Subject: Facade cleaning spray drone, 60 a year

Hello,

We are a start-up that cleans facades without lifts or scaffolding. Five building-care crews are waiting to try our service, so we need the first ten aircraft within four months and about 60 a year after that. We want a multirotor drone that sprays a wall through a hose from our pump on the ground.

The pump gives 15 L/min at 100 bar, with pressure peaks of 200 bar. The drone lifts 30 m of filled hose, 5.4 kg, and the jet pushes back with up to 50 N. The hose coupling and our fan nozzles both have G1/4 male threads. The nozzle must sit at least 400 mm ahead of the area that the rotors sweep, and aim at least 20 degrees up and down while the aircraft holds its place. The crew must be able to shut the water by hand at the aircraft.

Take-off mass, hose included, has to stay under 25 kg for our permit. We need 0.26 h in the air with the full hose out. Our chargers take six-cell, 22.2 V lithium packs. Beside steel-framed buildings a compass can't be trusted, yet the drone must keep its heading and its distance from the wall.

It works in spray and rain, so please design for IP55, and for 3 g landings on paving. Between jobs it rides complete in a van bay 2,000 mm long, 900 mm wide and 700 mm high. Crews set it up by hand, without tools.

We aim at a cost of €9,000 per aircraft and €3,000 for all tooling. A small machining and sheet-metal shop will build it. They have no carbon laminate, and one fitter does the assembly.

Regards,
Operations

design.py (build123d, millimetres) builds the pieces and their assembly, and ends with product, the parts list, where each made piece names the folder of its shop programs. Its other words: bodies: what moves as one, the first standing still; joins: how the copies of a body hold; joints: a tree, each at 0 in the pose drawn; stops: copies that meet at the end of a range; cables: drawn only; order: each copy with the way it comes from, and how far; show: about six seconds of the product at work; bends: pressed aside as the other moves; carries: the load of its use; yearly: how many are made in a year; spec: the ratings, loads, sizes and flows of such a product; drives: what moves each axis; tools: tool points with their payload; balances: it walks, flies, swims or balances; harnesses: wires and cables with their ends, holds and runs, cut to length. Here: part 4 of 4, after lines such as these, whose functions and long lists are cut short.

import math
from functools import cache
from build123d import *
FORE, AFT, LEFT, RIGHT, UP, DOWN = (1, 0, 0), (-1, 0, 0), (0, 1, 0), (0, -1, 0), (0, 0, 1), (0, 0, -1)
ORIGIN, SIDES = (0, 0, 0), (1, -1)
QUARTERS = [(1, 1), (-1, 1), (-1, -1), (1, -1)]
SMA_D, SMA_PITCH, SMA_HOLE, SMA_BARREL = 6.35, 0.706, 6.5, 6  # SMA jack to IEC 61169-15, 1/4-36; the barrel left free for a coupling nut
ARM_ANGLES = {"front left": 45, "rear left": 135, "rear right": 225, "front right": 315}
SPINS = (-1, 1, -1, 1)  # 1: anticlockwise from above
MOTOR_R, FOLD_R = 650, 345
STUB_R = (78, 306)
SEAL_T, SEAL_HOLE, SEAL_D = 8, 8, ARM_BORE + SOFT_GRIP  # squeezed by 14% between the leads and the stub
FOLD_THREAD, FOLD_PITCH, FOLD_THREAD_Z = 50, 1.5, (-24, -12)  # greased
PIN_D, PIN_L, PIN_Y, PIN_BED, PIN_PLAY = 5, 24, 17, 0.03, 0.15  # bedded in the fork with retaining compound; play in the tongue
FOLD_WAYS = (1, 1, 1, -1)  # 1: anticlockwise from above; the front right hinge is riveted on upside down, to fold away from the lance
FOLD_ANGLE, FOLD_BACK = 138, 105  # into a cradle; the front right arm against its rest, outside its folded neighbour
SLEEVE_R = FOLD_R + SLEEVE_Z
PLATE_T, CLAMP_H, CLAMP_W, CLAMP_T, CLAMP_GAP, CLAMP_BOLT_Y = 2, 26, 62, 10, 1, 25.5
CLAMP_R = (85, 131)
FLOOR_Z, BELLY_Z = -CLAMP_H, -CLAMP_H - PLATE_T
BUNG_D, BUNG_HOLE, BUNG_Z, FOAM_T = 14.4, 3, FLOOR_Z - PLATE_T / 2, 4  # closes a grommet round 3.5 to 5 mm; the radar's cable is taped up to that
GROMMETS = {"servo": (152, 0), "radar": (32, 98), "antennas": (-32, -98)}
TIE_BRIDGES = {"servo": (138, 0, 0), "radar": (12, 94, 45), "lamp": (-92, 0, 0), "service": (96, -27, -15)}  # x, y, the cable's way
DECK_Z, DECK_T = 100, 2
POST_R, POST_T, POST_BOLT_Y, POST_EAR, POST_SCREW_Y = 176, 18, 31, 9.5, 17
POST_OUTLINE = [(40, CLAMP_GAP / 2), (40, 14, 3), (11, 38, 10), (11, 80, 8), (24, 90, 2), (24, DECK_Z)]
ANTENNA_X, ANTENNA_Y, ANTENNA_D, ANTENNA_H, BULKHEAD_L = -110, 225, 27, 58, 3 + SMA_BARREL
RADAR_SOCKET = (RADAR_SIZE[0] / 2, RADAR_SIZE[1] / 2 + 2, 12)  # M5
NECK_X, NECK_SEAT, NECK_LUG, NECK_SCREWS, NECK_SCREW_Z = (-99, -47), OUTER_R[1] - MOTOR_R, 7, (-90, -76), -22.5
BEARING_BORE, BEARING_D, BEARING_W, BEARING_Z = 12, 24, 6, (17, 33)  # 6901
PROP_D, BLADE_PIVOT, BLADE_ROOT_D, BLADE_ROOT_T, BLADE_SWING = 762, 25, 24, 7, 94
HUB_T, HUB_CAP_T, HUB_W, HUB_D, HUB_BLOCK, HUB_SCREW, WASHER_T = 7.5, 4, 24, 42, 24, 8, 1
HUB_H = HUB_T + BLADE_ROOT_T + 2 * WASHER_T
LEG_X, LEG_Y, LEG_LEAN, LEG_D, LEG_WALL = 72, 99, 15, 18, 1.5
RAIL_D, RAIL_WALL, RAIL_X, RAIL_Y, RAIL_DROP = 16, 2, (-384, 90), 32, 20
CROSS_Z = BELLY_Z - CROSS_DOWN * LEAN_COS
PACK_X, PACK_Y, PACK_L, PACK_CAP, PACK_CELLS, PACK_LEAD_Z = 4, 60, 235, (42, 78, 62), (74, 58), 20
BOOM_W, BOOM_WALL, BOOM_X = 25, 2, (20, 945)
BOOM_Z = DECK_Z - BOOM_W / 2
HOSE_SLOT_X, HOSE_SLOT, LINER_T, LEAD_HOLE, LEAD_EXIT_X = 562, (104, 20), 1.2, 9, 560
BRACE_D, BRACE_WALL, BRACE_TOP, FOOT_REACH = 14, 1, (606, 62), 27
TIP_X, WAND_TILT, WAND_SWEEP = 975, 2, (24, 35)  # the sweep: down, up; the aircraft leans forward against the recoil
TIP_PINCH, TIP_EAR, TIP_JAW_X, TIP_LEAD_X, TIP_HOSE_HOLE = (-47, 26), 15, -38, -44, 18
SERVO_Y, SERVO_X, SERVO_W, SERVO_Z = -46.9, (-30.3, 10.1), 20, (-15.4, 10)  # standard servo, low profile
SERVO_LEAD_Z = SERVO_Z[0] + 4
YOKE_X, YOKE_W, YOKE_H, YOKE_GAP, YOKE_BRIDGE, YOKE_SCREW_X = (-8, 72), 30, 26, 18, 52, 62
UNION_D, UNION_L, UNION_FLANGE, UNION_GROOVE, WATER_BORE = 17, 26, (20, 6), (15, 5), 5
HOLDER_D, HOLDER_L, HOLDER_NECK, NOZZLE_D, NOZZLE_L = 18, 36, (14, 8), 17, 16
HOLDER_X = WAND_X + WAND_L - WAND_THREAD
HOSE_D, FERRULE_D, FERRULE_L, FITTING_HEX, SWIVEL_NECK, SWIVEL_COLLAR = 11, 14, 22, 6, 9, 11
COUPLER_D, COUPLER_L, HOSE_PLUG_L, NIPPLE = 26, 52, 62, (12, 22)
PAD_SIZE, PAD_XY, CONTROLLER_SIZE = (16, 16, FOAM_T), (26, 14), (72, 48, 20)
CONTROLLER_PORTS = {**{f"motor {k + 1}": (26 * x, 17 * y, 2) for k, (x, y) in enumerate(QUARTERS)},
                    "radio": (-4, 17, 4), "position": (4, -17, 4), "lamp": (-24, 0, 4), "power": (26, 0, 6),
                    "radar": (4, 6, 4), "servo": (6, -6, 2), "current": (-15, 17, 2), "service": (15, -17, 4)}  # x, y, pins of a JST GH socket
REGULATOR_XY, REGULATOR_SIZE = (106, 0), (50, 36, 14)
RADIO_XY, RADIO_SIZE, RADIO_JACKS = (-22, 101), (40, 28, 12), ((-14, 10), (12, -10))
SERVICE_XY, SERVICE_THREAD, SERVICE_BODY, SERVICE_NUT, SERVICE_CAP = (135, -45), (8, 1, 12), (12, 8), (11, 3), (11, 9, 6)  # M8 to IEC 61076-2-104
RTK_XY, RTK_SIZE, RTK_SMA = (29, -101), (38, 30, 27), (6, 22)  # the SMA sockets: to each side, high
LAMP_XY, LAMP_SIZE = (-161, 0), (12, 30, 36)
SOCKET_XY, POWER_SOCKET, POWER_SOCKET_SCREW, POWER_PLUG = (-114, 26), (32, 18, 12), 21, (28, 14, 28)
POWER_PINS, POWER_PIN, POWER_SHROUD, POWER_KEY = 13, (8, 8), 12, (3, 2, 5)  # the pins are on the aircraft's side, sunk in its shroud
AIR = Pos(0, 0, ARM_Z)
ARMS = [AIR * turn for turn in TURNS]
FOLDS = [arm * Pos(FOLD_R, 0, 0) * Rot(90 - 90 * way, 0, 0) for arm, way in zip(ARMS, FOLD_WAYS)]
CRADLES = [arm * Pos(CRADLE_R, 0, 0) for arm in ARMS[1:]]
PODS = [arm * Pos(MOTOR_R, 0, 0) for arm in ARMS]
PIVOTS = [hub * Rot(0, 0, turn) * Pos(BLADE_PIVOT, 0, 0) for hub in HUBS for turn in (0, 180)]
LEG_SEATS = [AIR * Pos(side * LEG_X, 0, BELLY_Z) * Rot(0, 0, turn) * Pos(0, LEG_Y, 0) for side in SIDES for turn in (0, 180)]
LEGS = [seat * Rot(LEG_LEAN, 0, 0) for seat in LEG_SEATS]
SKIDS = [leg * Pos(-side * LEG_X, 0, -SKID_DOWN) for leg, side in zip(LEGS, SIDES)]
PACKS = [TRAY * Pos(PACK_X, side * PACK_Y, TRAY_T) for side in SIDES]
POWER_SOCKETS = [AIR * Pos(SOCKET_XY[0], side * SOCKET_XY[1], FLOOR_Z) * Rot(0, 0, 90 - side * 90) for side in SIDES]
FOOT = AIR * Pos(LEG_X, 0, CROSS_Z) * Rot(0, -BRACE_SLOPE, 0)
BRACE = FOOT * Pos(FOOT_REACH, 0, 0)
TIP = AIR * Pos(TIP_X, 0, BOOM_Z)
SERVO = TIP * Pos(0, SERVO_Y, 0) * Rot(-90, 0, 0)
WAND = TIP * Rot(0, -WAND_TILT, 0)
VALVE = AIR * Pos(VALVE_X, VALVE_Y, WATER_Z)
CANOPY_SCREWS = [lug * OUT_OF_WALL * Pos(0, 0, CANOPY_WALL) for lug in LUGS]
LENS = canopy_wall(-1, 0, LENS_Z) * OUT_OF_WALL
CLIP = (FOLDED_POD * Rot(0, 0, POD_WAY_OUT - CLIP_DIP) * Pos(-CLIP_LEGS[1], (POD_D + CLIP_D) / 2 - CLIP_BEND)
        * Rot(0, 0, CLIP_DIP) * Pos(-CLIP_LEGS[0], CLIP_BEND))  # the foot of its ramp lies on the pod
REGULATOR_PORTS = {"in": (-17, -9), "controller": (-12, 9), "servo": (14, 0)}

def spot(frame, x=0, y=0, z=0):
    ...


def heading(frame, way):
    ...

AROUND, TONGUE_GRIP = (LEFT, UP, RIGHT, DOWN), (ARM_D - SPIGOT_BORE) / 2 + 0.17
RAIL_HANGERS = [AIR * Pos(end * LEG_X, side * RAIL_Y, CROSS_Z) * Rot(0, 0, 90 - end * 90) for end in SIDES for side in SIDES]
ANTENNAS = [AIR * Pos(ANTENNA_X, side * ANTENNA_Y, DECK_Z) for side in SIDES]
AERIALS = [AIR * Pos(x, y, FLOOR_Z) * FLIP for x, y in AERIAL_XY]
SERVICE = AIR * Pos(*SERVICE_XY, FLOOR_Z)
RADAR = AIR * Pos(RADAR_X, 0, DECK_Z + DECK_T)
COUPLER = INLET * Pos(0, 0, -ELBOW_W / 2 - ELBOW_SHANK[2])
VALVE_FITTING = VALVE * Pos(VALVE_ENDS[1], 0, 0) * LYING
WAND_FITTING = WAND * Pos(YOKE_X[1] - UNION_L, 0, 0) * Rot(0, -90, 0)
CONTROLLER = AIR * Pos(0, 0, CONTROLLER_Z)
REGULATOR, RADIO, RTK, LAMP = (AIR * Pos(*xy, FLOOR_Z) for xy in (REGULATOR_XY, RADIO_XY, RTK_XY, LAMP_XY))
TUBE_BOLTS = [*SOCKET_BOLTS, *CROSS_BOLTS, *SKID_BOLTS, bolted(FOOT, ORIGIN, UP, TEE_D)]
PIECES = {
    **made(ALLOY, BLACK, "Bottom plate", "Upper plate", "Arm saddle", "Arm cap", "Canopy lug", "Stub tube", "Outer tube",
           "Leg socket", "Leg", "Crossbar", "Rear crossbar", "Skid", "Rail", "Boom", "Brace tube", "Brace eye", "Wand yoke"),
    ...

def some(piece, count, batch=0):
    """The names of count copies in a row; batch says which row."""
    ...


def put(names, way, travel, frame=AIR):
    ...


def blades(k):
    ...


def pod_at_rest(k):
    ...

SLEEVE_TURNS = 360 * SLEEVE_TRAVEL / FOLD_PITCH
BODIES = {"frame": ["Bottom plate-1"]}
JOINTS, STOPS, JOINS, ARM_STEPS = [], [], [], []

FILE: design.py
for k, (corner, arm) in enumerate(zip(ARM_ANGLES, ARMS)):
    n, rivets, washers = k + 1, some("Blind rivet", 8, k), some("Blade washer", 4, k)
    bell = [f"Pod bell-{n}", f"Pod magnet ring-{n}"]
    swing, catch, meets = ((FOLD_ANGLE, f"Sleeve catch-{n}", [f"Pod housing-{n}", f"Pod cradle-{n}"]) if FOLD_WAYS[k] > 0 else
                           (FOLD_BACK, "Rest catch-1", [f"Fold tongue-{n}", "Rest catch-1"]))
    ring = some("Tongue rivet", 4, k)
    cradle = [put(f"Pod cradle-{k}", AFT, 200, arm), put(f"Cradle bolt-{k}", UP, 40), put(f"Cradle nut-{k}", DOWN, 30),
              put(f"Cradle spring-{k}", FORE, 30, CRADLES[k - 1] * CLIP)] if k else []
    BODIES[f"{corner} arm"] = [f"Fold tongue-{n}", f"Outer tube-{n}", *pod_at_rest(k), *some("Pod screw", 2, k), *rivets[4:], *ring]
    BODIES[f"{corner} sleeve"] = [f"Lock sleeve-{n}"]
    BODIES[f"{corner} rotor"] = [*bell, f"Propeller hub-{n}", f"Hub plate-{n}", *washers, *some("Blade bolt", 2, k), *some("Hub screw", 4, k)]
    JOINTS += [
        {"name": f"{corner} fold", "type": "hinge", "on": "frame", "moves": f"{corner} arm", "at": spot(FOLDS[k], y=PIN_Y),
         "axis": heading(FOLDS[k], UP), "range": [0, swing], "holds_by": [f"Lock sleeve-{n}", f"Fold fork-{n}"],
         "after": {f"{corner} lock": SLEEVE_TURNS, f"{corner} blade 1": 90, f"{corner} blade 2": -90}},
        # the sleeve leaves its thread after seven turns and is slid the rest of the way
        {"name": f"{corner} lock", "type": "screw", "on": f"{corner} arm", "moves": f"{corner} sleeve", "at": spot(arm, SLEEVE_R),
         "axis": heading(arm, FORE), "pitch": FOLD_PITCH, "range": [0, SLEEVE_TURNS], "comes_out": True},
        {"name": f"{corner} rotor", "type": "hinge", "on": f"{corner} arm", "moves": f"{corner} rotor", "at": spot(PODS[k], z=BEARING_Z[1]), "axis": UP}]
    for j, blade in enumerate(blades(k)):
        BODIES[f"{corner} blade {j + 1}"] = [blade]
        JOINTS.append({"name": f"{corner} blade {j + 1}", "type": "hinge", "on": f"{corner} rotor", "moves": f"{corner} blade {j + 1}",
                       "at": spot(PIVOTS[2 * k + j], z=(HUB_T + HUB_H) / 2), "axis": UP, "range": [-BLADE_SWING, BLADE_SWING],
                       "holds_by": [washers[2 * j + 1], blade]})
    STOPS += [{"joint": f"{corner} fold", "at": 0, "between": [f"Fold tongue-{n}", f"Fold fork-{n}"]},
              {"joint": f"{corner} fold", "at": swing, "between": meets}]
    JOINS += [[f"Stub tube-{n}", f"Fold fork-{n}", "glue"], [f"Outer tube-{n}", f"Fold tongue-{n}", "glue"],
              [f"Fold pin-{n}", f"Fold fork-{n}", "glue"], [catch, f"Fold fork-{n}", "clamp"],
              [f"Catch spring-{n}", catch, "glue"], [f"Arm pin-{n}", f"Arm saddle-{2 * k + 1}", "press"],
              [f"Cable seal-{n}", f"Stub tube-{n}", "press"], [f"Arm boot-{n}", f"Stub tube-{n}", "press"],
              [f"Pod housing-{n}", f"Outer tube-{n}", "clamp"], [f"Post-{n}", f"Stub tube-{n}", "clamp"],
              [f"Pod stator-{n}", f"Pod housing-{n}", "press"], [f"Pod winding-{n}", f"Pod stator-{n}", "linked"], [*bell, "press"],
              [f"Pod controller-{n}", f"Pod cover-{n}", "glue"], [pod_at_rest(k)[-1], f"Pod cover-{n}", "glue"],
              *([bearing, f"Pod housing-{n}", "press"] for bearing in some("Pod bearing", 2, k)),
              *([cap, f"Stub tube-{n}", "clamp"] for cap in some("Arm cap", 2, k)),
              *([insert, f"Post-{n}", "press"] for insert in some("Post insert", 2, k))]  # knurled and melted in
    ARM_STEPS += [{"group": f"{corner} arm", "steps": [
        {"put": [f"Stub tube-{n}"]}, put(f"Fold fork-{n}", FORE, 80, arm),
        put(catch, AFT, 260, arm), put(f"Catch bolt-{n}", UP, 50), put(f"Catch nut-{n}", DOWN, 20), put(f"Catch rivet-{n}", UP, 20),
        put(rivets[0:4:2], LEFT, 20, arm), put(rivets[1:4:2], RIGHT, 20, arm),
        *cradle, put(f"Arm boot-{n}", AFT, 100, arm),
        put(f"Fold tongue-{n}", FORE, 30, arm), put(f"Fold pin-{n}", UP, 40), put(f"Outer tube-{n}", FORE, 60, arm),
        *(put(rivet, way, 20, arm) for rivet, way in zip(ring, AROUND)),
        put(f"Lock sleeve-{n}", FORE, 300, arm), put(f"Catch spring-{n}", FORE, 30, arm),
        put([*pod_at_rest(k), *bell], FORE, 70, arm), put(some("Pod screw", 2, k), RIGHT, 40, arm),
        put(rivets[4::2], LEFT, 20, arm), put(rivets[5::2], RIGHT, 20, arm), put(f"Cable seal-{n}", AFT, 20, arm)]},
        put(f"@{corner} arm", UP, 80)]

BODIES["wand"] = ["Wand yoke-1", "Drive shaft-1", *some("Drive pin", 2), "Servo saver-1", "Saver screw-1", "Servo output-1", "Pivot screw-1",
                  "Thumb screw-1", "Wand union-1", "Swivel stud-1", "Wand fitting-1", "Wand-1", "Nozzle holder-1", "Fan nozzle-1"]
BODIES["knob"] = ["Valve ball-1", "Valve knob-1", "Knob washer-1", "Knob screw-1"]
JOINTS += [{"name": "nozzle tilt", "type": "hinge", "on": "frame", "moves": "wand", "at": spot(TIP), "axis": RIGHT,
            "range": [-WAND_SWEEP[0] - WAND_TILT, WAND_SWEEP[1] - WAND_TILT]},
           {"name": "valve", "type": "hinge", "on": "frame", "moves": "knob", "at": spot(VALVE), "axis": RIGHT, "range": [0, 90],
            "holds_by": ["Valve body-1", "Valve ball-1"]}]  # by the friction of its seats and stem seal, which are not drawn
STOPS += [{"joint": "valve", "at": angle, "between": ["Valve ball-1", "Valve body-1"]} for angle in (0, 90)]
JOINS += [["Tail lens-1", "Canopy-1", "glue"], ["Canopy gasket-1", "Bottom plate-1", "glue"], ["Slot liner-1", "Boom-1", "glue"],
          *([eye, "Brace tube-1", "glue"] for eye in some("Brace eye", 2)),
          *([socket, "Bottom plate-1", "glue"] for socket in some("Power socket", 2)),  # screwed down on a bed of silicone sealant
          *([f"Skid {part}-{i + 1}", f"Skid-{i // 2 + 1}", "press"] for part in ("foam", "plug") for i in range(4)),
          *([f"Rail plug-{i + 1}", f"Rail-{i % 2 + 1}", "press"] for i in range(4)), ["Boom plug-1", "Boom-1", "press"],
          ["Pivot bush-1", "Tip housing-1", "press"], ["Brace pin ring-1", "Brace pin-1", "linked"],
          *([f"Tray clamp-{i + 1}", f"Rail-{i % 2 + 1}", "clamp"] for i in range(4)),
          *([f"Pod cradle-{k}", f"Stub tube-{k + 1}", "clamp"] for k in (1, 2, 3)),
          *([f"Cradle spring-{k}", f"Pod cradle-{k}", "glue"] for k in (1, 2, 3)),
          ["Brace collar-1", "Boom-1", "clamp"], ["Tip housing-1", "Boom-1", "clamp"], *([nut, "Boom-1", "crimp"] for nut in some("Rivet nut", 4)),
          *([grommet, "Bottom plate-1", "snap"] for grommet in some("Grommet", 3)), ["Boom grommet-1", "Boom-1", "snap"],
          *([f"Cable bung-{n}", f"Grommet-{n}", "press"] for n in (1, 2, 3)),
          # these three lines are double-sided acrylic tape
          *([f"{unit}-1", "Bottom plate-1", "glue"] for unit in ("Regulator", "Radio receiver", "RTK receiver", "Status lamp", "Breather")),
          *([pad, other, "glue"] for pad in some("Damping pad", 4) for other in ("Distribution board-1", "Flight controller-1")),
          ["ID beacon-1", "Battery tray-1", "glue"],
          # hook-and-loop straps, drawn tight through their buckles
          *([f"Battery strap-{i + 1}", other, "tie"] for i in range(4) for other in (f"Battery pack-{i // 2 + 1}", "Battery tray-1")),
          ["Stow strap-1", "Pod cradle-3", "tie"],
          *([f"Power plug-{i}", f"Power socket-{i}", "press"] for i in (1, 2)),  # sprung contacts, pulled by hand
          ["Tip insert-1", "Tip housing-1", "press"],  # knurled and melted in
          ["Drive bush-1", "Tip housing-1", "press"], *([pin, "Drive shaft-1", "press"] for pin in some("Drive pin", 2)),
          *(["Inlet pipe-1", f"{elbow} elbow-1", "crimp"] for elbow in ("Inlet", "Valve")),  # their cutting rings bite into it
          ["Hose plug-1", "Quick coupler-1", "snap"]]  # balls in the plug's groove, locked by a sliding collar


def trestle(k):
    """Two legs and their crossbar, built aside and then screwed under the bottom plate; k is 0 in front, 1 behind."""
    name, steps = ("front", "rear")[k] + " trestle", [{"put": [("Crossbar-1", "Rear crossbar-1")[k]]}]
    if k == 0:
        steps += [put("Brace foot-1", LEFT, 130), put(f"Tube bolt-{len(TUBE_BOLTS)}", UP, 40, FOOT), put(f"Tube nut-{len(TUBE_BOLTS)}", DOWN, 20, FOOT)]
    for i in (2 * k, 2 * k + 1):
        bolts = (i + 1, 2 * i + 5, 2 * i + 6)
        steps += [put(f"Rail hanger-{i + 1}", LEFT, 100, LEG_SEATS[i]), put(f"Crossbar tee-{i + 1}", LEFT, 50, LEG_SEATS[i]),
                  put(f"Leg-{i + 1}", DOWN, 120, LEGS[i]), put(f"Leg socket-{i + 1}", UP, 60, LEGS[i]),
                  put([f"Tube bolt-{b}" for b in bolts], FORE, 45, LEGS[i]), put([f"Tube nut-{b}" for b in bolts], AFT, 20, LEGS[i])]
    steps += [put(some("Rail bolt", 2, k), AFT, 45, RAIL_HANGERS[2 * k]), put(some("Rail nut", 2, k), FORE, 20, RAIL_HANGERS[2 * k])]
    return [{"group": name, "steps": steps}, {"put": ["@" + name], "path": [[0, 0, -5], [SIDES[k] * 150, 0, 0]]},
            put(some("Leg socket screw", 8, k), UP, 40)]


def skid(k):
    steps = [put(f"Skid tee-{i + 1}", DOWN, 50, LEGS[i]) for i in (k, k + 2)]
    bolts = [13 + 2 * i + j for i in (k, k + 2) for j in (0, 1)]
    steps += [put(f"Skid-{k + 1}", FORE, 430), put([f"Tube bolt-{b}" for b in bolts], LEFT, 45, LEGS[k]),
              put([f"Tube nut-{b}" for b in bolts], RIGHT, 20, LEGS[k])]
    return steps + [put(f"Skid {part}-{2 * k + j + 1}", way, travel, SKIDS[k])
                    for j, way in enumerate((FORE, AFT)) for part, travel in (("foam", 240), ("plug", 20))]


def propeller(k):
    return [put([f"Propeller hub-{k + 1}", *some("Blade washer", 4, k), *blades(k), f"Hub plate-{k + 1}", *some("Blade bolt", 2, k)], UP, 25),
            put(some("Hub screw", 4, k), UP, 35)]


ORDER = [
    {"put": ["Bottom plate-1"]}, put("Canopy gasket-1", UP, 10), put(some("Grommet", 3), UP, 20),
    put(some("Arm saddle", 8) + some("Canopy lug", 4) + some("Standoff", 4) + some("Power socket", 2) + ["Breather-1"], UP, 20),
    put(some("Saddle screw", 16) + some("Lug screw", 4) + some("Standoff screw", 4) + some("Power socket screw", 4), DOWN, 20),
    put(some("Arm pin", 4), UP, 30),
    put([*some("Antenna bulkhead", 2, 1), "Service socket-1"], UP, 20), put([*some("Bulkhead nut", 2, 1), "Service nut-1"], DOWN, 20),
    {"group": "water inlet", "steps": [
        {"put": ["Anchor hanger-1"]}, {"put": ["Inlet elbow-1"], "path": [[0, 0, 15], [0, -60, 0]]}, put("Elbow nut-1", DOWN, 20),
        put("Inlet pipe-1", RIGHT, 30), put("Valve elbow-1", RIGHT, 30), put(["Valve body-1", "Valve ball-1"], FORE, 20),
        put("Valve bracket-1", FORE, 40), put(some("Valve screw", 2), LEFT, 20)]},
    put("@water inlet", DOWN, 30), put(some("Hanger bolt", 6), UP, 40), put(some("Hanger nut", 6), DOWN, 15),
    *trestle(0), *trestle(1), *skid(0), *skid(1),
    put("Valve knob-1", RIGHT, 70), put("Knob washer-1", RIGHT, 30), put("Knob screw-1", RIGHT, 30),
    put(some("Rail", 2), AFT, 200),
    *(step for k, side in enumerate(SIDES, 2) for step in (put(some("Rail bolt", 2, k), (0, side, 0), 45), put(some("Rail nut", 2, k), (0, -side, 0), 12))),
    put(some("Tray clamp", 2, 1), AFT, 220), put(some("Tray clamp", 2), AFT, 40),
    put(some("Rail plug", 2), AFT, 20), put(some("Rail plug", 2, 1), FORE, 20), put("Battery tray-1", UP, 20),
    put(some("Tray bolt", 4), UP, 35), put(some("Tray nut", 4), DOWN, 20), put("ID beacon-1", UP, 20),
    {"group": "board", "steps": [{"put": ["Distribution board-1"]}, put(some("Damping pad", 4), UP, 30)]},
    put("@board", UP, 40), put(some("Board screw", 4), UP, 30), put("Flight controller-1", UP, 30),
    put(["Regulator-1", "Radio receiver-1", "RTK receiver-1", "Status lamp-1"], UP, 40),
    *ARM_STEPS,
    put(some("Arm cap", 8), UP, 40), put("Upper plate-1", UP, 40), put(some("Arm clamp screw", 16), UP, 50),
    put(some("Cable bung", 3), DOWN, 15),
    {"group": "canopy", "steps": [{"put": ["Canopy-1"]}, put("Tail lens-1", UP, 10, LENS)]}, put("@canopy", UP, 120),
    *(put(f"Canopy {part}-{i + 1}", UP, 20, place) for i, place in enumerate(CANOPY_SCREWS) for part in ("washer", "screw")),
    put(some("Post", 4), UP, 100), put(some("Post insert", 8), UP, 20),
    *({"put": [f"Post cap-{k + 1}"], "path": [[0, 0, -34], heading(arm, (120, 0, 0))]} for k, arm in enumerate(ARMS)),
    put(some("Post bolt", 8), UP, 35), put(some("Post nut", 8), DOWN, 15),
    {"group": "wand", "steps": [
        {"put": ["Wand union-1"]}, put("Wand-1", FORE, 20, WAND), put("Nozzle holder-1", FORE, 20, WAND), put("Fan nozzle-1", FORE, 20, WAND)]},
    {"group": "drive shaft", "steps": [{"put": ["Drive shaft-1"]}, put(some("Drive pin", 2), RIGHT, 15)]},
    {"group": "servo", "steps": [{"put": ["Servo case-1", "Servo output-1"]}, put("Servo saver-1", LEFT, 15), put("Saver screw-1", LEFT, 20)]},
    {"group": "tip module", "steps": [
        {"put": ["Tip housing-1"]}, put("Tip insert-1", DOWN, 10),
        *({"put": [f"{bush} bush-1"], "path": [[0, -side * 10, 0], [40, 0, 0]]} for bush, side in zip(("Pivot", "Drive"), SIDES)),
        put("Wand yoke-1", FORE, 50, WAND), put("Pivot screw-1", LEFT, 30), put("@drive shaft", RIGHT, 80),
        put("@servo", RIGHT, 70), put(some("Servo screw", 4), RIGHT, 60), put("@wand", FORE, 50, WAND)]},
    {"group": "deck and lance", "steps": [
        {"put": ["Boom-1"]}, put(some("Rivet nut", 4), UP, 20), put("Boom plug-1", AFT, 20), put("Slot liner-1", LEFT, 10),
        put("Boom grommet-1", DOWN, 15), put("Top plate-1", UP, 10), put("Front bar-1", UP, 10), put("Radar bracket-1", UP, 10),
        put("Wall radar-1", UP, 30), put(some("Radar screw", 3), AFT, 20), put(some("Boom screw", 2) + some("Bracket screw", 2), UP, 25),
        put(some("Antenna bulkhead", 2), DOWN, 20), put(some("Bulkhead nut", 2), UP, 20), put(some("Antenna", 2), UP, 20),
        put("Brace collar-1", FORE, 360), put("Collar bolt-1", RIGHT, 35), put("Collar nut-1", LEFT, 20), put(some("Collar rivet", 2), UP, 20),
        put("@tip module", FORE, 50), put("Tip bolt-1", UP, 35), put("Tip nut-1", DOWN, 20), put("Tip lock screw-1", DOWN, 20),
        # the crimped hose goes in at the boom's slot, small end first; it is pushed on through the yoke, tightened in the open and drawn back
        {"put": ["Wand fitting-1", "Swivel stud-1"],
         "path": [heading(WAND, (UNION_L - YOKE_X[1], 0, 0)), [HOSE_SLOT_X - TIP_X, 0, 0], [0, 2 * BOOM_W, 0]]},
        put("Thumb screw-1", UP, 20, WAND)]},
    put("@deck and lance", UP, 60), put(some("Deck screw", 8), UP, 20),
    {"group": "brace", "steps": [{"put": ["Brace tube-1"]}, put("Brace eye-1", AFT, 30, BRACE), put("Brace eye-2", FORE, 30, BRACE)]},
    put("@brace", DOWN, 40, BRACE), put("Brace bolt-1", LEFT, 40), put("Brace nut-1", RIGHT, 20),
    put("Brace pin-1", LEFT, 40), {"put": ["Brace pin ring-1"], "in_place": "threaded"},
    put(["Valve fitting-1", "Swivel nut-1"], FORE, 20), put("Tip cover-1", RIGHT, 20), put(some("Cover screw", 4), RIGHT, 20),
    put(["Quick coupler-1", "Hose plug-1"], DOWN, 60),
    put("Battery pack-1", LEFT, 160), put("Battery pack-2", RIGHT, 160),
    {"put": [*some("Battery strap", 4), "Stow strap-1"], "in_place": "wound"},
    *(put([f"Power plug-{n}", f"Plug seal-{n}"], DOWN, 20) for n in (1, 2)), put([*some("Radio aerial", 2), "Service cap-1"], DOWN, 15),
    *(step for k in range(4) for step in propeller(k)),
]


# Rails
#   PACK 44.4 V, 46 A in hover and 66 A with 30 m of hose: two 6S packs in series, each with its own 125 A time-lag fuse, by their
#   shrouded plugs and AWG6 silicone wire (91 A) to the board's pads J1
#   VBAT: PACK behind the 0.25 milliohm shunt R2 to R5. U1 reports the current by J7 and "Current" to the flight controller, which counts
#   the charge and holds the total to 180 A for 5 s (2.0 times the take-off weight) and 110 A after that
#   VM1 to VM4, 16.5 A and 55 A for seconds: from VBAT through the 35 A time-lag fuses F2 to F5 to each arm's AWG12 silicone pair (38 A)
#   VREG 44.4 V, 1 A: from VBAT through the 3 A fuse F1 and J6 to the regulator, which also reports the pack voltage
#   +5V 3 A: regulator to flight controller, which passes it on to radio, RTK receiver, radar and status lamp
#   +7V4 5 A: regulator to the tilt servo
# Motors
#   Rotors: each by the 80 A sensorless controller in its pod; VM1 to VM4 from J2 to J5 and PWM from the flight controller, by "Arm 1" to "Arm 4"
#   Nozzle tilt: the servo's own driver and position sensor; +7V4 and PWM by "Servo feed" and "Servo lead"
# Sensors
#   IMUs and barometer inside the flight controller; wall radar on CAN by "Radar"; both antennas by "Antennas" to the RTK receiver
#   and its compass; both aerials by "Aerial 1" and "Aerial 2" to the radio; USB by "Service" to the belly, so that the canopy stays on for set-up and logs
# Stop
#   The radio's guarded motor stop and the arming interlock take the PWM away; pulling either pack plug opens the series circuit

def route(frame, *points):
    return [spot(frame, *point) for point in points]


def port(copy, by, frame, at, out, row=FORE, **more):
    return {"on": copy, "by": by, "at": spot(frame, *at), "out": heading(frame, out), "row": heading(frame, row), **more}


def controller_port(name):
    x, y, pins = CONTROLLER_PORTS[name]
    return port("Flight controller-1", f"JST GH {pins}", CONTROLLER, (x, y, CONTROLLER_SIZE[2]), UP, keyed="label")


def regulator_port(name, by):
    return port("Regulator-1", by, REGULATOR, (*REGULATOR_PORTS[name], REGULATOR_SIZE[2]), UP, FORE if "GH" in by else LEFT)


def board_port(ref, **more):
    return {"board": "Distribution board-1", "ref": ref, **more}


def hold(frame, at, along, **how):
    return {"at": spot(frame, *at), "along": heading(frame, along), **how}


def bridge_tie(name):
    x, y, way = TIE_BRIDGES[name]
    return hold(AIR * Pos(x, y, CLAMP_H - 2) * Rot(0, 0, way), ORIGIN, FORE, tie="Upper plate-1")


def bung_hold(name):
    copy = f"Cable bung-{list(GROMMETS).index(name) + 1}"
    return hold(AIR, (*GROMMETS[name], BUNG_Z), UP, by=copy, after=copy)


def ties_to_deck(k):
    return {"post": hold(ARMS[k], POST_TIE, UP, tie=f"Post-{k + 1}", after=DECK_ON),
            "cap": hold(ARMS[k], CAP_TIE, UP, tie=f"Post cap-{k + 1}", after=DECK_ON)}


def lead(name, after, first, second, way, wires, holds=None, **cover):
    """A harness with two ends, whose wires (net, kind, amps) run pin to pin."""
    return {"name": name, "after": after, "ends": {"a": first, "b": second}, "holds": holds or {}, "runs": [{"via": ["a", *way, "b"], **cover}],
            "wires": [[net, f"a.{pin}", f"b.{pin}", kind, amps] for pin, (net, kind, amps) in enumerate(wires, 1)]}


def signal_wires(*nets):
    colours = iter(("white", "yellow"))
    return [(net, "AWG26 " + {"+5V": "red", "GND": "black"}[net], 0.9) if net in ("+5V", "GND") else (net, f"AWG26 {next(colours)}", 0.01)
            for net in nets]


def hose(name, after, first, second, way, holds=None):
    return {"name": name, "after": after, "ends": {"a": first, "b": second}, "holds": holds or {}, "runs": [["a", *way, "b"]],
            "cables": [{"kind": "blue braided pressure hose DN6, 250 bar", "d": HOSE_D, "from": "a", "to": "b"}]}


MOTOR_AMPS, PACK_AMPS, POTTED_L = 16.5, 66, 20
BOARD_IN, ARMS_IN, FRAME_SHUT = "Board screw-4", "Arm cap-8", "Arm clamp screw-16"
DECK_ON, BRACE_ON, HOSE_ON = "Deck screw-8", "Brace pin-1", "Valve fitting-1"
HARNESSES = []
for k, (x, y) in enumerate(QUARTERS):
    n = k + 1
    HARNESSES.append({
        # threaded with its plugs on as the pod goes onto the open arm; at the seal the wires are potted in a glue-lined shrink sleeve
        "name": f"Arm {n}", "after": f"Pod housing-{n}",
        "ends": {"pod": port(f"Pod housing-{n}", "lead", PODS[k], (NECK_SEAT, 0, 0), AFT, UP),
                 "power": board_port(f"J{n + 1}", keyed="label", after=ARMS_IN), "signal": {**controller_port(f"motor {n}"), "after": ARMS_IN}},
        "holds": {"seal": hold(ARMS[k], (STUB_R[0] + SEAL_T / 2, 0, 0), FORE, by=f"Cable seal-{n}", after=f"Cable seal-{n}"),
                  "sleeve": hold(ARMS[k], (STUB_R[0] + SEAL_T + POTTED_L, 0, 0), FORE)},
        "runs": [{"via": ["pod", 524, spot(ARMS[k], FOLD_R), "sleeve"], "cover": "braid"},
                 {"via": ["sleeve", POTTED_L + SEAL_T / 2, "seal"], "cover": "shrink"},
                 ["seal", 102, *route(AIR, (44 * x, 45 * y, 3), (34 * x, 41 * y, 18), (24 * x, 48 * y, 35), (14 * x, 58 * y, 28)), "power"],
                 {"via": ["seal", 77, *route(AIR, (44 * x, 36 * y, 6), (34 * x, 24 * y, 24)), "signal"], "cover": "twisted"}],
        "wires": [["GND", "pod.1", "power.1", "AWG12 black silicone", MOTOR_AMPS], [f"VM{n}", "pod.2", "power.2", "AWG12 red silicone", MOTOR_AMPS],
                  [f"PWM{n}", "pod.3", "signal.1", "AWG26 white", 0.01], ["GND", "pod.4", "signal.2", "AWG26 black", 0.01]]})


def socket_pin(k, x):
    return port(f"Power socket-{k + 1}", "solder", AIR, (SOCKET_XY[0] + x * POWER_PINS / 2, SIDES[k] * SOCKET_XY[1], FLOOR_Z + POWER_SOCKET[2]), UP)


PLUS, MINUS = "AWG6 red silicone", "AWG6 black silicone"
POST_TIE, CAP_TIE, OVER_THE_EAR = (POST_R, POST_OUTLINE[2][0] + 2.4, 58), (POST_R, POST_OUTLINE[0][0] + 2.4, -POST_EAR / 2), (POST_R, 38, 26)
UNDER_THE_SKIRT = [(86, 150, -42), (60, 130, -60), (38, 108, -55)]
BRACE_SIDE = BRACE * Rot(-115, 0, 0)  # Z points to where the servo's lead runs
BRACE_TIES, SERVO_PLUG = (175, 265, 355, 445), (115, 0, BRACE_D / 2 + 6)
ANTENNA_TAPES = (90, 20, -50)
SERVO_WIRES = [("GND", "AWG22 brown silicone", 2.5), ("+7V4", "AWG22 red silicone", 2.5), ("TILT", "AWG26 orange", 0.01)]
FITTING_END, BESIDE_BOOM = (0, 0, FITTING_HEX + FERRULE_L), (BOOM_W + HOSE_D) / 2 + 0.3
HARNESSES += [
    *(lead(f"Pack {k + 1}", f"Power plug-{k + 1}", port(f"Battery pack-{k + 1}", "lead", PACKS[k], (PACK_L, 0, PACK_LEAD_Z), FORE, (0, 0, -side)),
           port(f"Power socket-{k + 1}", "solder", POWER_SOCKETS[k], (0, 0, -POWER_PLUG[2]), DOWN, drawn=f"Power plug-{k + 1}", pitch=POWER_PINS),
           [82], [(low, MINUS, PACK_AMPS), (high, PLUS, PACK_AMPS)])
      for k, (side, low, high) in enumerate(((1, "MID", "PACK"), (-1, "GND", "MID")))),
    lead("Series link", BOARD_IN, socket_pin(0, -1), socket_pin(1, -1), [90, spot(AIR, SOCKET_XY[0] - POWER_PINS, 0, 16)], [("MID", PLUS, PACK_AMPS)]),
    {"name": "Main feed", "after": "Distribution board-1",  # soldered to the preheated board on the bench, then into the sockets' open cups
     "ends": {"plus": {**socket_pin(0, 1), "after": BOARD_IN}, "minus": {**socket_pin(1, 1), "after": BOARD_IN}, "board": board_port("J1")},
     "runs": [[end, 92, spot(AIR, -80, side * 14, 14), "board"] for end, side in zip(("plus", "minus"), SIDES)],
     "wires": [["PACK", "plus.1", "board.1", PLUS, PACK_AMPS], ["GND", "minus.1", "board.2", MINUS, PACK_AMPS]]},
    lead("Regulator feed", "Regulator-1", regulator_port("in", "lead"), board_port("J6"), [60, spot(AIR, 72, -5, 16)],
         [("GND", "AWG20 black silicone", 1), ("VREG", "AWG20 red silicone", 1)]),
    lead("Controller feed", "Regulator-1", regulator_port("controller", "JST GH 6"), controller_port("power"),
         [100, *route(AIR, (86, 11, 14), (55, 11, 26))], signal_wires("+5V", "+5V", "SCL", "SDA", "GND", "GND")),

    lead("Radio", "Regulator-1", port("Radio receiver-1", "JST GH 4", RADIO, (0, 0, RADIO_SIZE[2]), UP), controller_port("radio"),
         [115, *route(AIR, (-14, 90, 10), (-2, 60, 14), (-3, 32, 22))], signal_wires("+5V", "TX>RX", "RX>TX", "GND"), cover="twisted"),
    lead("Current", "Regulator-1", board_port("J7"), controller_port("current"), [55, spot(AIR, -19, 26, 24)], signal_wires("CURRENT", "GND"),
         cover="twisted"),
    {"name": "Service", "after": "Regulator-1",
     "ends": {"socket": port("Service socket-1", "lead", SERVICE, (0, 0, SERVICE_BODY[1]), UP), "controller": controller_port("service")},
     "holds": {"bridge": bridge_tie("service")},
     "runs": [["socket", 75, spot(AIR, 126, -39, 12), "bridge", 115, *route(AIR, (60, -19, 28), (28, -14, 42)), "controller"]],
     "cables": [{"kind": "4x0.08 screened cable", "d": 3, "from": "controller", "to": "socket",
                 "cores": [[net, str(pin), str(pin), colour, 0.1] for pin, (net, colour) in
                           enumerate((("VBUS", "red"), ("D-", "white"), ("D+", "green"), ("GND", "black")), 1)]}]},
    *({"name": f"Aerial {n}", "after": "Regulator-1",
       "ends": {"a": port(f"Antenna bulkhead-{n + 2}", "SMA", AERIALS[n - 1], (0, 0, -BULKHEAD_L), DOWN, LEFT, exit=AFT),
                "b": port("Radio receiver-1", "U.FL", RADIO, (*RADIO_JACKS[n - 1], RADIO_SIZE[2]), UP, LEFT, exit=FORE)},
       "holds": holds, "runs": [["a", *way, "b"]], "cables": [{"kind": "coax", "d": 1.4, "from": "a", "to": "b"}]}
      for n, way, holds in ((1, [43], {}), (2, [70, "floor", 100, *route(AIR, (48, 95, -17), (22, 87, -11))],
                                           {"floor": hold(ARMS[0], (sum(CLAMP_R) / 2, 0, FLOOR_Z + 0.8), LEFT, by="tape", on="Bottom plate-1")}))),
    lead("Position", "Regulator-1", port("RTK receiver-1", "JST GH 4", RTK, (0, 0, RTK_SIZE[2]), UP), controller_port("position"),
         [110, *route(AIR, (14, -90, 17), (0, -60, 18), (3, -32, 22))], signal_wires("+5V", "CANH", "CANL", "GND"), cover="twisted"),
    lead("Status lamp", "Regulator-1", port("Status lamp-1", "lead", LAMP, (LAMP_SIZE[0] / 2, 0, 14), FORE, LEFT), controller_port("lamp"),
         [78, spot(AIR, -122, 0, -2), "bridge", 80, spot(AIR, -45, 0, 28)], signal_wires("+5V", "SCL", "SDA", "GND"),
         {"bridge": bridge_tie("lamp")}, cover="twisted"),
    {"name": "Radar", "after": FRAME_SHUT,
     "ends": {"controller": controller_port("radar"), "radar": port("Wall radar-1", "M5 4", RADAR, RADAR_SOCKET, LEFT, after=DECK_ON)},
     "holds": {"bridge": bridge_tie("radar"), "bung": bung_hold("radar"), **ties_to_deck(0)},
     "runs": [["radar", 149, *route(AIR, (165, 108, 116), (152, 146, 106), (130, 146, 86)), "post",
               77, spot(ARMS[0], *OVER_THE_EAR), "cap", 144, *route(AIR, *UNDER_THE_SKIRT), "bung", 66, spot(AIR, 31, 104, 8), "bridge",
               115, *route(AIR, (2, 60, 28), (4, 26, 38)), "controller"]],
     "cables": [{"kind": "4x0.08 screened cable", "d": 3, "from": "controller", "to": "radar",
                 "cores": [[net, str(pin), str(pin), colour, amps] for pin, (net, colour, amps) in
                           enumerate((("+5V", "brown", 0.4), ("CANH", "white", 0.01), ("CANL", "blue", 0.01), ("GND", "black", 0.4)), 1)]}]},
    {"name": "Antennas", "after": FRAME_SHUT,
     "ends": {**{f"antenna {k + 1}": port(f"Antenna bulkhead-{k + 1}", "SMA", ANTENNAS[k], (0, 0, -BULKHEAD_L), DOWN, exit=(0, -side, 0),
                                         after=DECK_ON) for k, side in enumerate(SIDES)},
              **{f"receiver {k + 1}": port("RTK receiver-1", "SMA", RTK, (-RTK_SIZE[0] / 2 - SMA_BARREL, side * RTK_SMA[0], RTK_SMA[1]), AFT, LEFT,
                                          keyed="label") for k, side in enumerate(SIDES)}},
     "holds": {**ties_to_deck(2), "bung": bung_hold("antennas"), "fork": hold(AIR, (*GROMMETS["antennas"], BUNG_Z + 6), UP),
               **{name: hold(AIR, (-146, y, DECK_Z - 1.5), LEFT, by="tape", on="Top plate-1", after=DECK_ON)
                  for name, y in zip(("left", "middle", "right"), ANTENNA_TAPES)}},
     "runs": [["antenna 1", 142, *route(AIR, (-122, 180, 90), (-145, 125, 96)), "left", 70, "middle", 70, "right",
               124, *route(AIR, (-120, -85, 94), (-104, -120, 84)), "post"],
              ["antenna 2", 114, *route(AIR, (-122, -192, 72), (-124, -152, 82)), "post",
               77, spot(ARMS[2], *OVER_THE_EAR), "cap", 144, *route(AIR * Rot(0, 0, 180), *UNDER_THE_SKIRT), "bung", 6, "fork"],
              ["fork", 30, "receiver 1"], ["fork", 32, "receiver 2"]],
     "cables": [{"kind": "coax", "d": 2.5, "from": f"antenna {n}", "to": f"receiver {n}"} for n in (1, 2)]},
    {"name": "Servo feed", "after": FRAME_SHUT,
     "ends": {"power": regulator_port("servo", "XT30"), "signal": controller_port("servo"),
              "lance": port("Brace tube-1", "M8 3", BRACE_SIDE, SERVO_PLUG, AFT, LEFT, mates="Servo lead.body", after=BRACE_ON)},
     "holds": {"bridge": bridge_tie("servo"), "bung": bung_hold("servo")},
     "runs": [["power", 36, "bridge"], ["signal", 150, *route(AIR, (30, -10, 28), (80, -14, 21)), "bridge"],
              {"via": ["bridge", 60, spot(AIR, 153, 0, 8), "bung", 80, spot(AIR, 158, 10, -74), "lance"], "cover": "sleeve"}],
     "wires": [[net, source, f"lance.{pin}", kind, amps] for pin, (source, (net, kind, amps)) in
               enumerate(zip(("power.1", "power.2", "signal.1"), SERVO_WIRES), 1)]},
    {"name": "Servo lead", "after": BRACE_ON,
     "ends": {"body": port("Brace tube-1", "M8 3", BRACE_SIDE, SERVO_PLUG, FORE, LEFT, mates="Servo feed.lance", fitted_in_place=True),
              "servo": port("Servo case-1", "lead", SERVO, (SERVO_X[1], 0, SERVO_LEAD_Z), FORE, LEFT)},
     "holds": {**{f"tie {n}": hold(BRACE_SIDE, (x, 0, BRACE_D / 2 + 2.2), FORE, tie="Brace tube-1") for n, x in enumerate(BRACE_TIES, 1)},
               "back": hold(SERVO, (-15, 0, SERVO_Z[0] - 2.2), FORE, by="glue", on="Servo case-1")},
     "runs": [{"via": ["body", 31, "tie 1", 90, "tie 2", 90, "tie 3", 90, "tie 4",
                       528, *route(AIR, (LEAD_EXIT_X, 0, BOOM_Z - BOOM_W / 2), (LEAD_EXIT_X + 30, -7, BOOM_Z - 5)),
                       *route(TIP, (TIP_LEAD_X - 25, -7, -5), (TIP_LEAD_X, -18, 0), (TIP_LEAD_X, -55, 0)), "back",
                       46, spot(TIP, 12, -66, 0), "servo"],
               "cover": "sleeve"}],
     "wires": [[net, f"body.{pin}", f"servo.{pin}", kind, amps] for pin, (net, kind, amps) in enumerate(SERVO_WIRES, 1)]},
    hose("Jumper hose", "Wand fitting-1", port("Valve fitting-1", "fitting", VALVE_FITTING, FITTING_END, UP, after=HOSE_ON),
         port("Wand fitting-1", "fitting", WAND_FITTING, FITTING_END, UP),
         [256, *route(AIR, (150, -60, -88), (215, -32, -95), (270, -15, -86)), "brace", 135, "boom", 176, spot(AIR, 410, 21, 124), "slot",
          498, *route(AIR, (HOSE_SLOT_X + HOSE_SLOT[0] / 2, 3, BOOM_Z), (BOOM_X[1] - 40, 2, BOOM_Z))],
         {"brace": hold(AIR, (306, -(BRACE_D + HOSE_D) / 2 - 0.3, -36), (0.3, 0, 1), tie="Brace tube-1", after=HOSE_ON),
          "boom": hold(AIR, (344, BESIDE_BOOM, BOOM_Z), (0.55, 0, 1), tie="Boom-1"),
          "slot": hold(AIR, (498, BESIDE_BOOM, BOOM_Z + 4), (1, 0, -0.25), tie="Boom-1")}),
    hose("Supply hose", "Hose plug-1", port("Hose plug-1", "fitting", COUPLER, (0, 0, -COUPLER_L - HOSE_PLUG_L), DOWN),
         {"by": "open", "at": [-360, -620, HOSE_D / 2 + 0.5], "out": [1, 2, 0]},
         [852, *route(AIR, (-30, -10, -370), (-85, -85, -436), (-153, -213, -430), (-250, -400, -460))]),
]
LANYARD = {"d": 3, "finish": "#c8372d plastic", "through": [  # catches the hose if the coupling lets go
    ["frame", spot(AIR, *at), way] for at, way in (((LEG_X, -15, CROSS_Z - RAIL_D / 2), DOWN), ((88, -20, -240), DOWN),
                                                   ((40, -20, -302), (-1, 0, -0.45)), ((-20, -5, -340), (-0.5, 0.3, -1)))]}


def spraying(rotor_turns, tilt):
    rotors = {f"{corner} rotor": 360 * rotor_turns * spin for corner, spin in zip(ARM_ANGLES, SPINS)}
    return {"move": {**rotors, "nozzle tilt": tilt}, "seconds": 1.1, "steady": True}


def stowing(*kinds):
    folds = [joint for joint in JOINTS if joint["name"].endswith("fold")]
    stowed = {name: value for fold in folds for name, value in {fold["name"]: fold["range"][1], **fold["after"]}.items()}
    return {"move": {name: value for name, value in stowed.items() if any(kind in name for kind in kinds)}, "seconds": 0.8}


NOZZLE_TIP = spot(WAND, HOLDER_X + HOLDER_L + NOZZLE_L)
HOSE_KG, RECOIL, PEAK_THRUST = 5.4, 50, 150

product = {
    "name": "Facade cleaning spray drone",
    "yearly": 60,
    "pieces": PIECES,
    "bodies": BODIES,
    "joins": JOINS,
    "joints": JOINTS,
    "stops": STOPS,
    "bends": [*([f"Catch spring-{n}", f"Lock sleeve-{n}"] for n in range(1, 5)), *([f"Cradle spring-{n}", f"Pod housing-{n}"] for n in (1, 2, 3))],
    "drives": [*({"joint": f"{corner} rotor", "by": [f"Pod stator-{k + 1}", f"Pod magnet ring-{k + 1}"], "rated": 2.5, "peak": 5, "speed": 4400 * 6}
                 for k, corner in enumerate(ARM_ANGLES)),
               {"joint": "nozzle tilt", "by": ["Servo case-1", "Servo output-1"], "rated": 1.05, "peak": 3.2, "speed": 300}],
    "tools": [{"on": "Hose plug-1", "at": spot(COUPLER, z=-COUPLER_L - HOSE_PLUG_L), "payload_kg": HOSE_KG},
              {"on": "Fan nozzle-1", "at": NOZZLE_TIP, "payload_kg": 0}],
    "balances": True,  # it flies
    "harnesses": HARNESSES,
    "cables": [LANYARD],
    "order": ORDER,
    "show": [*(spraying(3 * (i + 1), tilt) for i, tilt in enumerate((33, -24, 33, 0))), stowing("blade", "lock"),
             stowing("left fold", "rear right fold"), stowing("front right fold")],
    "carries": [{"on": ["Hose plug-1"], "newtons": 10 * HOSE_KG}],
    "spec": {
        "grams": 17000,
        "volts": 44.4, "watts": 2930, "run_hours": 0.26, "ip": 55,  # hovering with all 30 m of hose; 2030 W and 23 minutes without
        "loads": [{"on": "Fan nozzle-1", "newtons": RECOIL, "way": heading(WAND, AFT), "at": NOZZLE_TIP},
                  {"on": "Pod housing-1", "newtons": PEAK_THRUST, "way": UP, "at": spot(PODS[0])},  # all four arms are alike
                  *({"in": f"{piece}-1", "bar": 200} for piece in ("Inlet pipe", "Wand union", "Wand", "Nozzle holder"))],
        "flows": [{"of": "water", "bar": 100, "in": spot(COUPLER, z=2 - COUPLER_L - HOSE_PLUG_L), "out": spot(VALVE_FITTING, z=FERRULE_L),
                   "open": {"valve": 0}, "shut": {"valve": 90}, "bore": WATER_BORE},
                  {"of": "water", "bar": 100, "in": spot(WAND_FITTING, z=FERRULE_L), "out": spot(WAND, HOLDER_X + HOLDER_L + NOZZLE_L - 3), "bore": 1.5}],
        "mates": [["Nozzle holder-1", "G1/4"], ["Inlet elbow-1", "G1/4"]],
    },
}
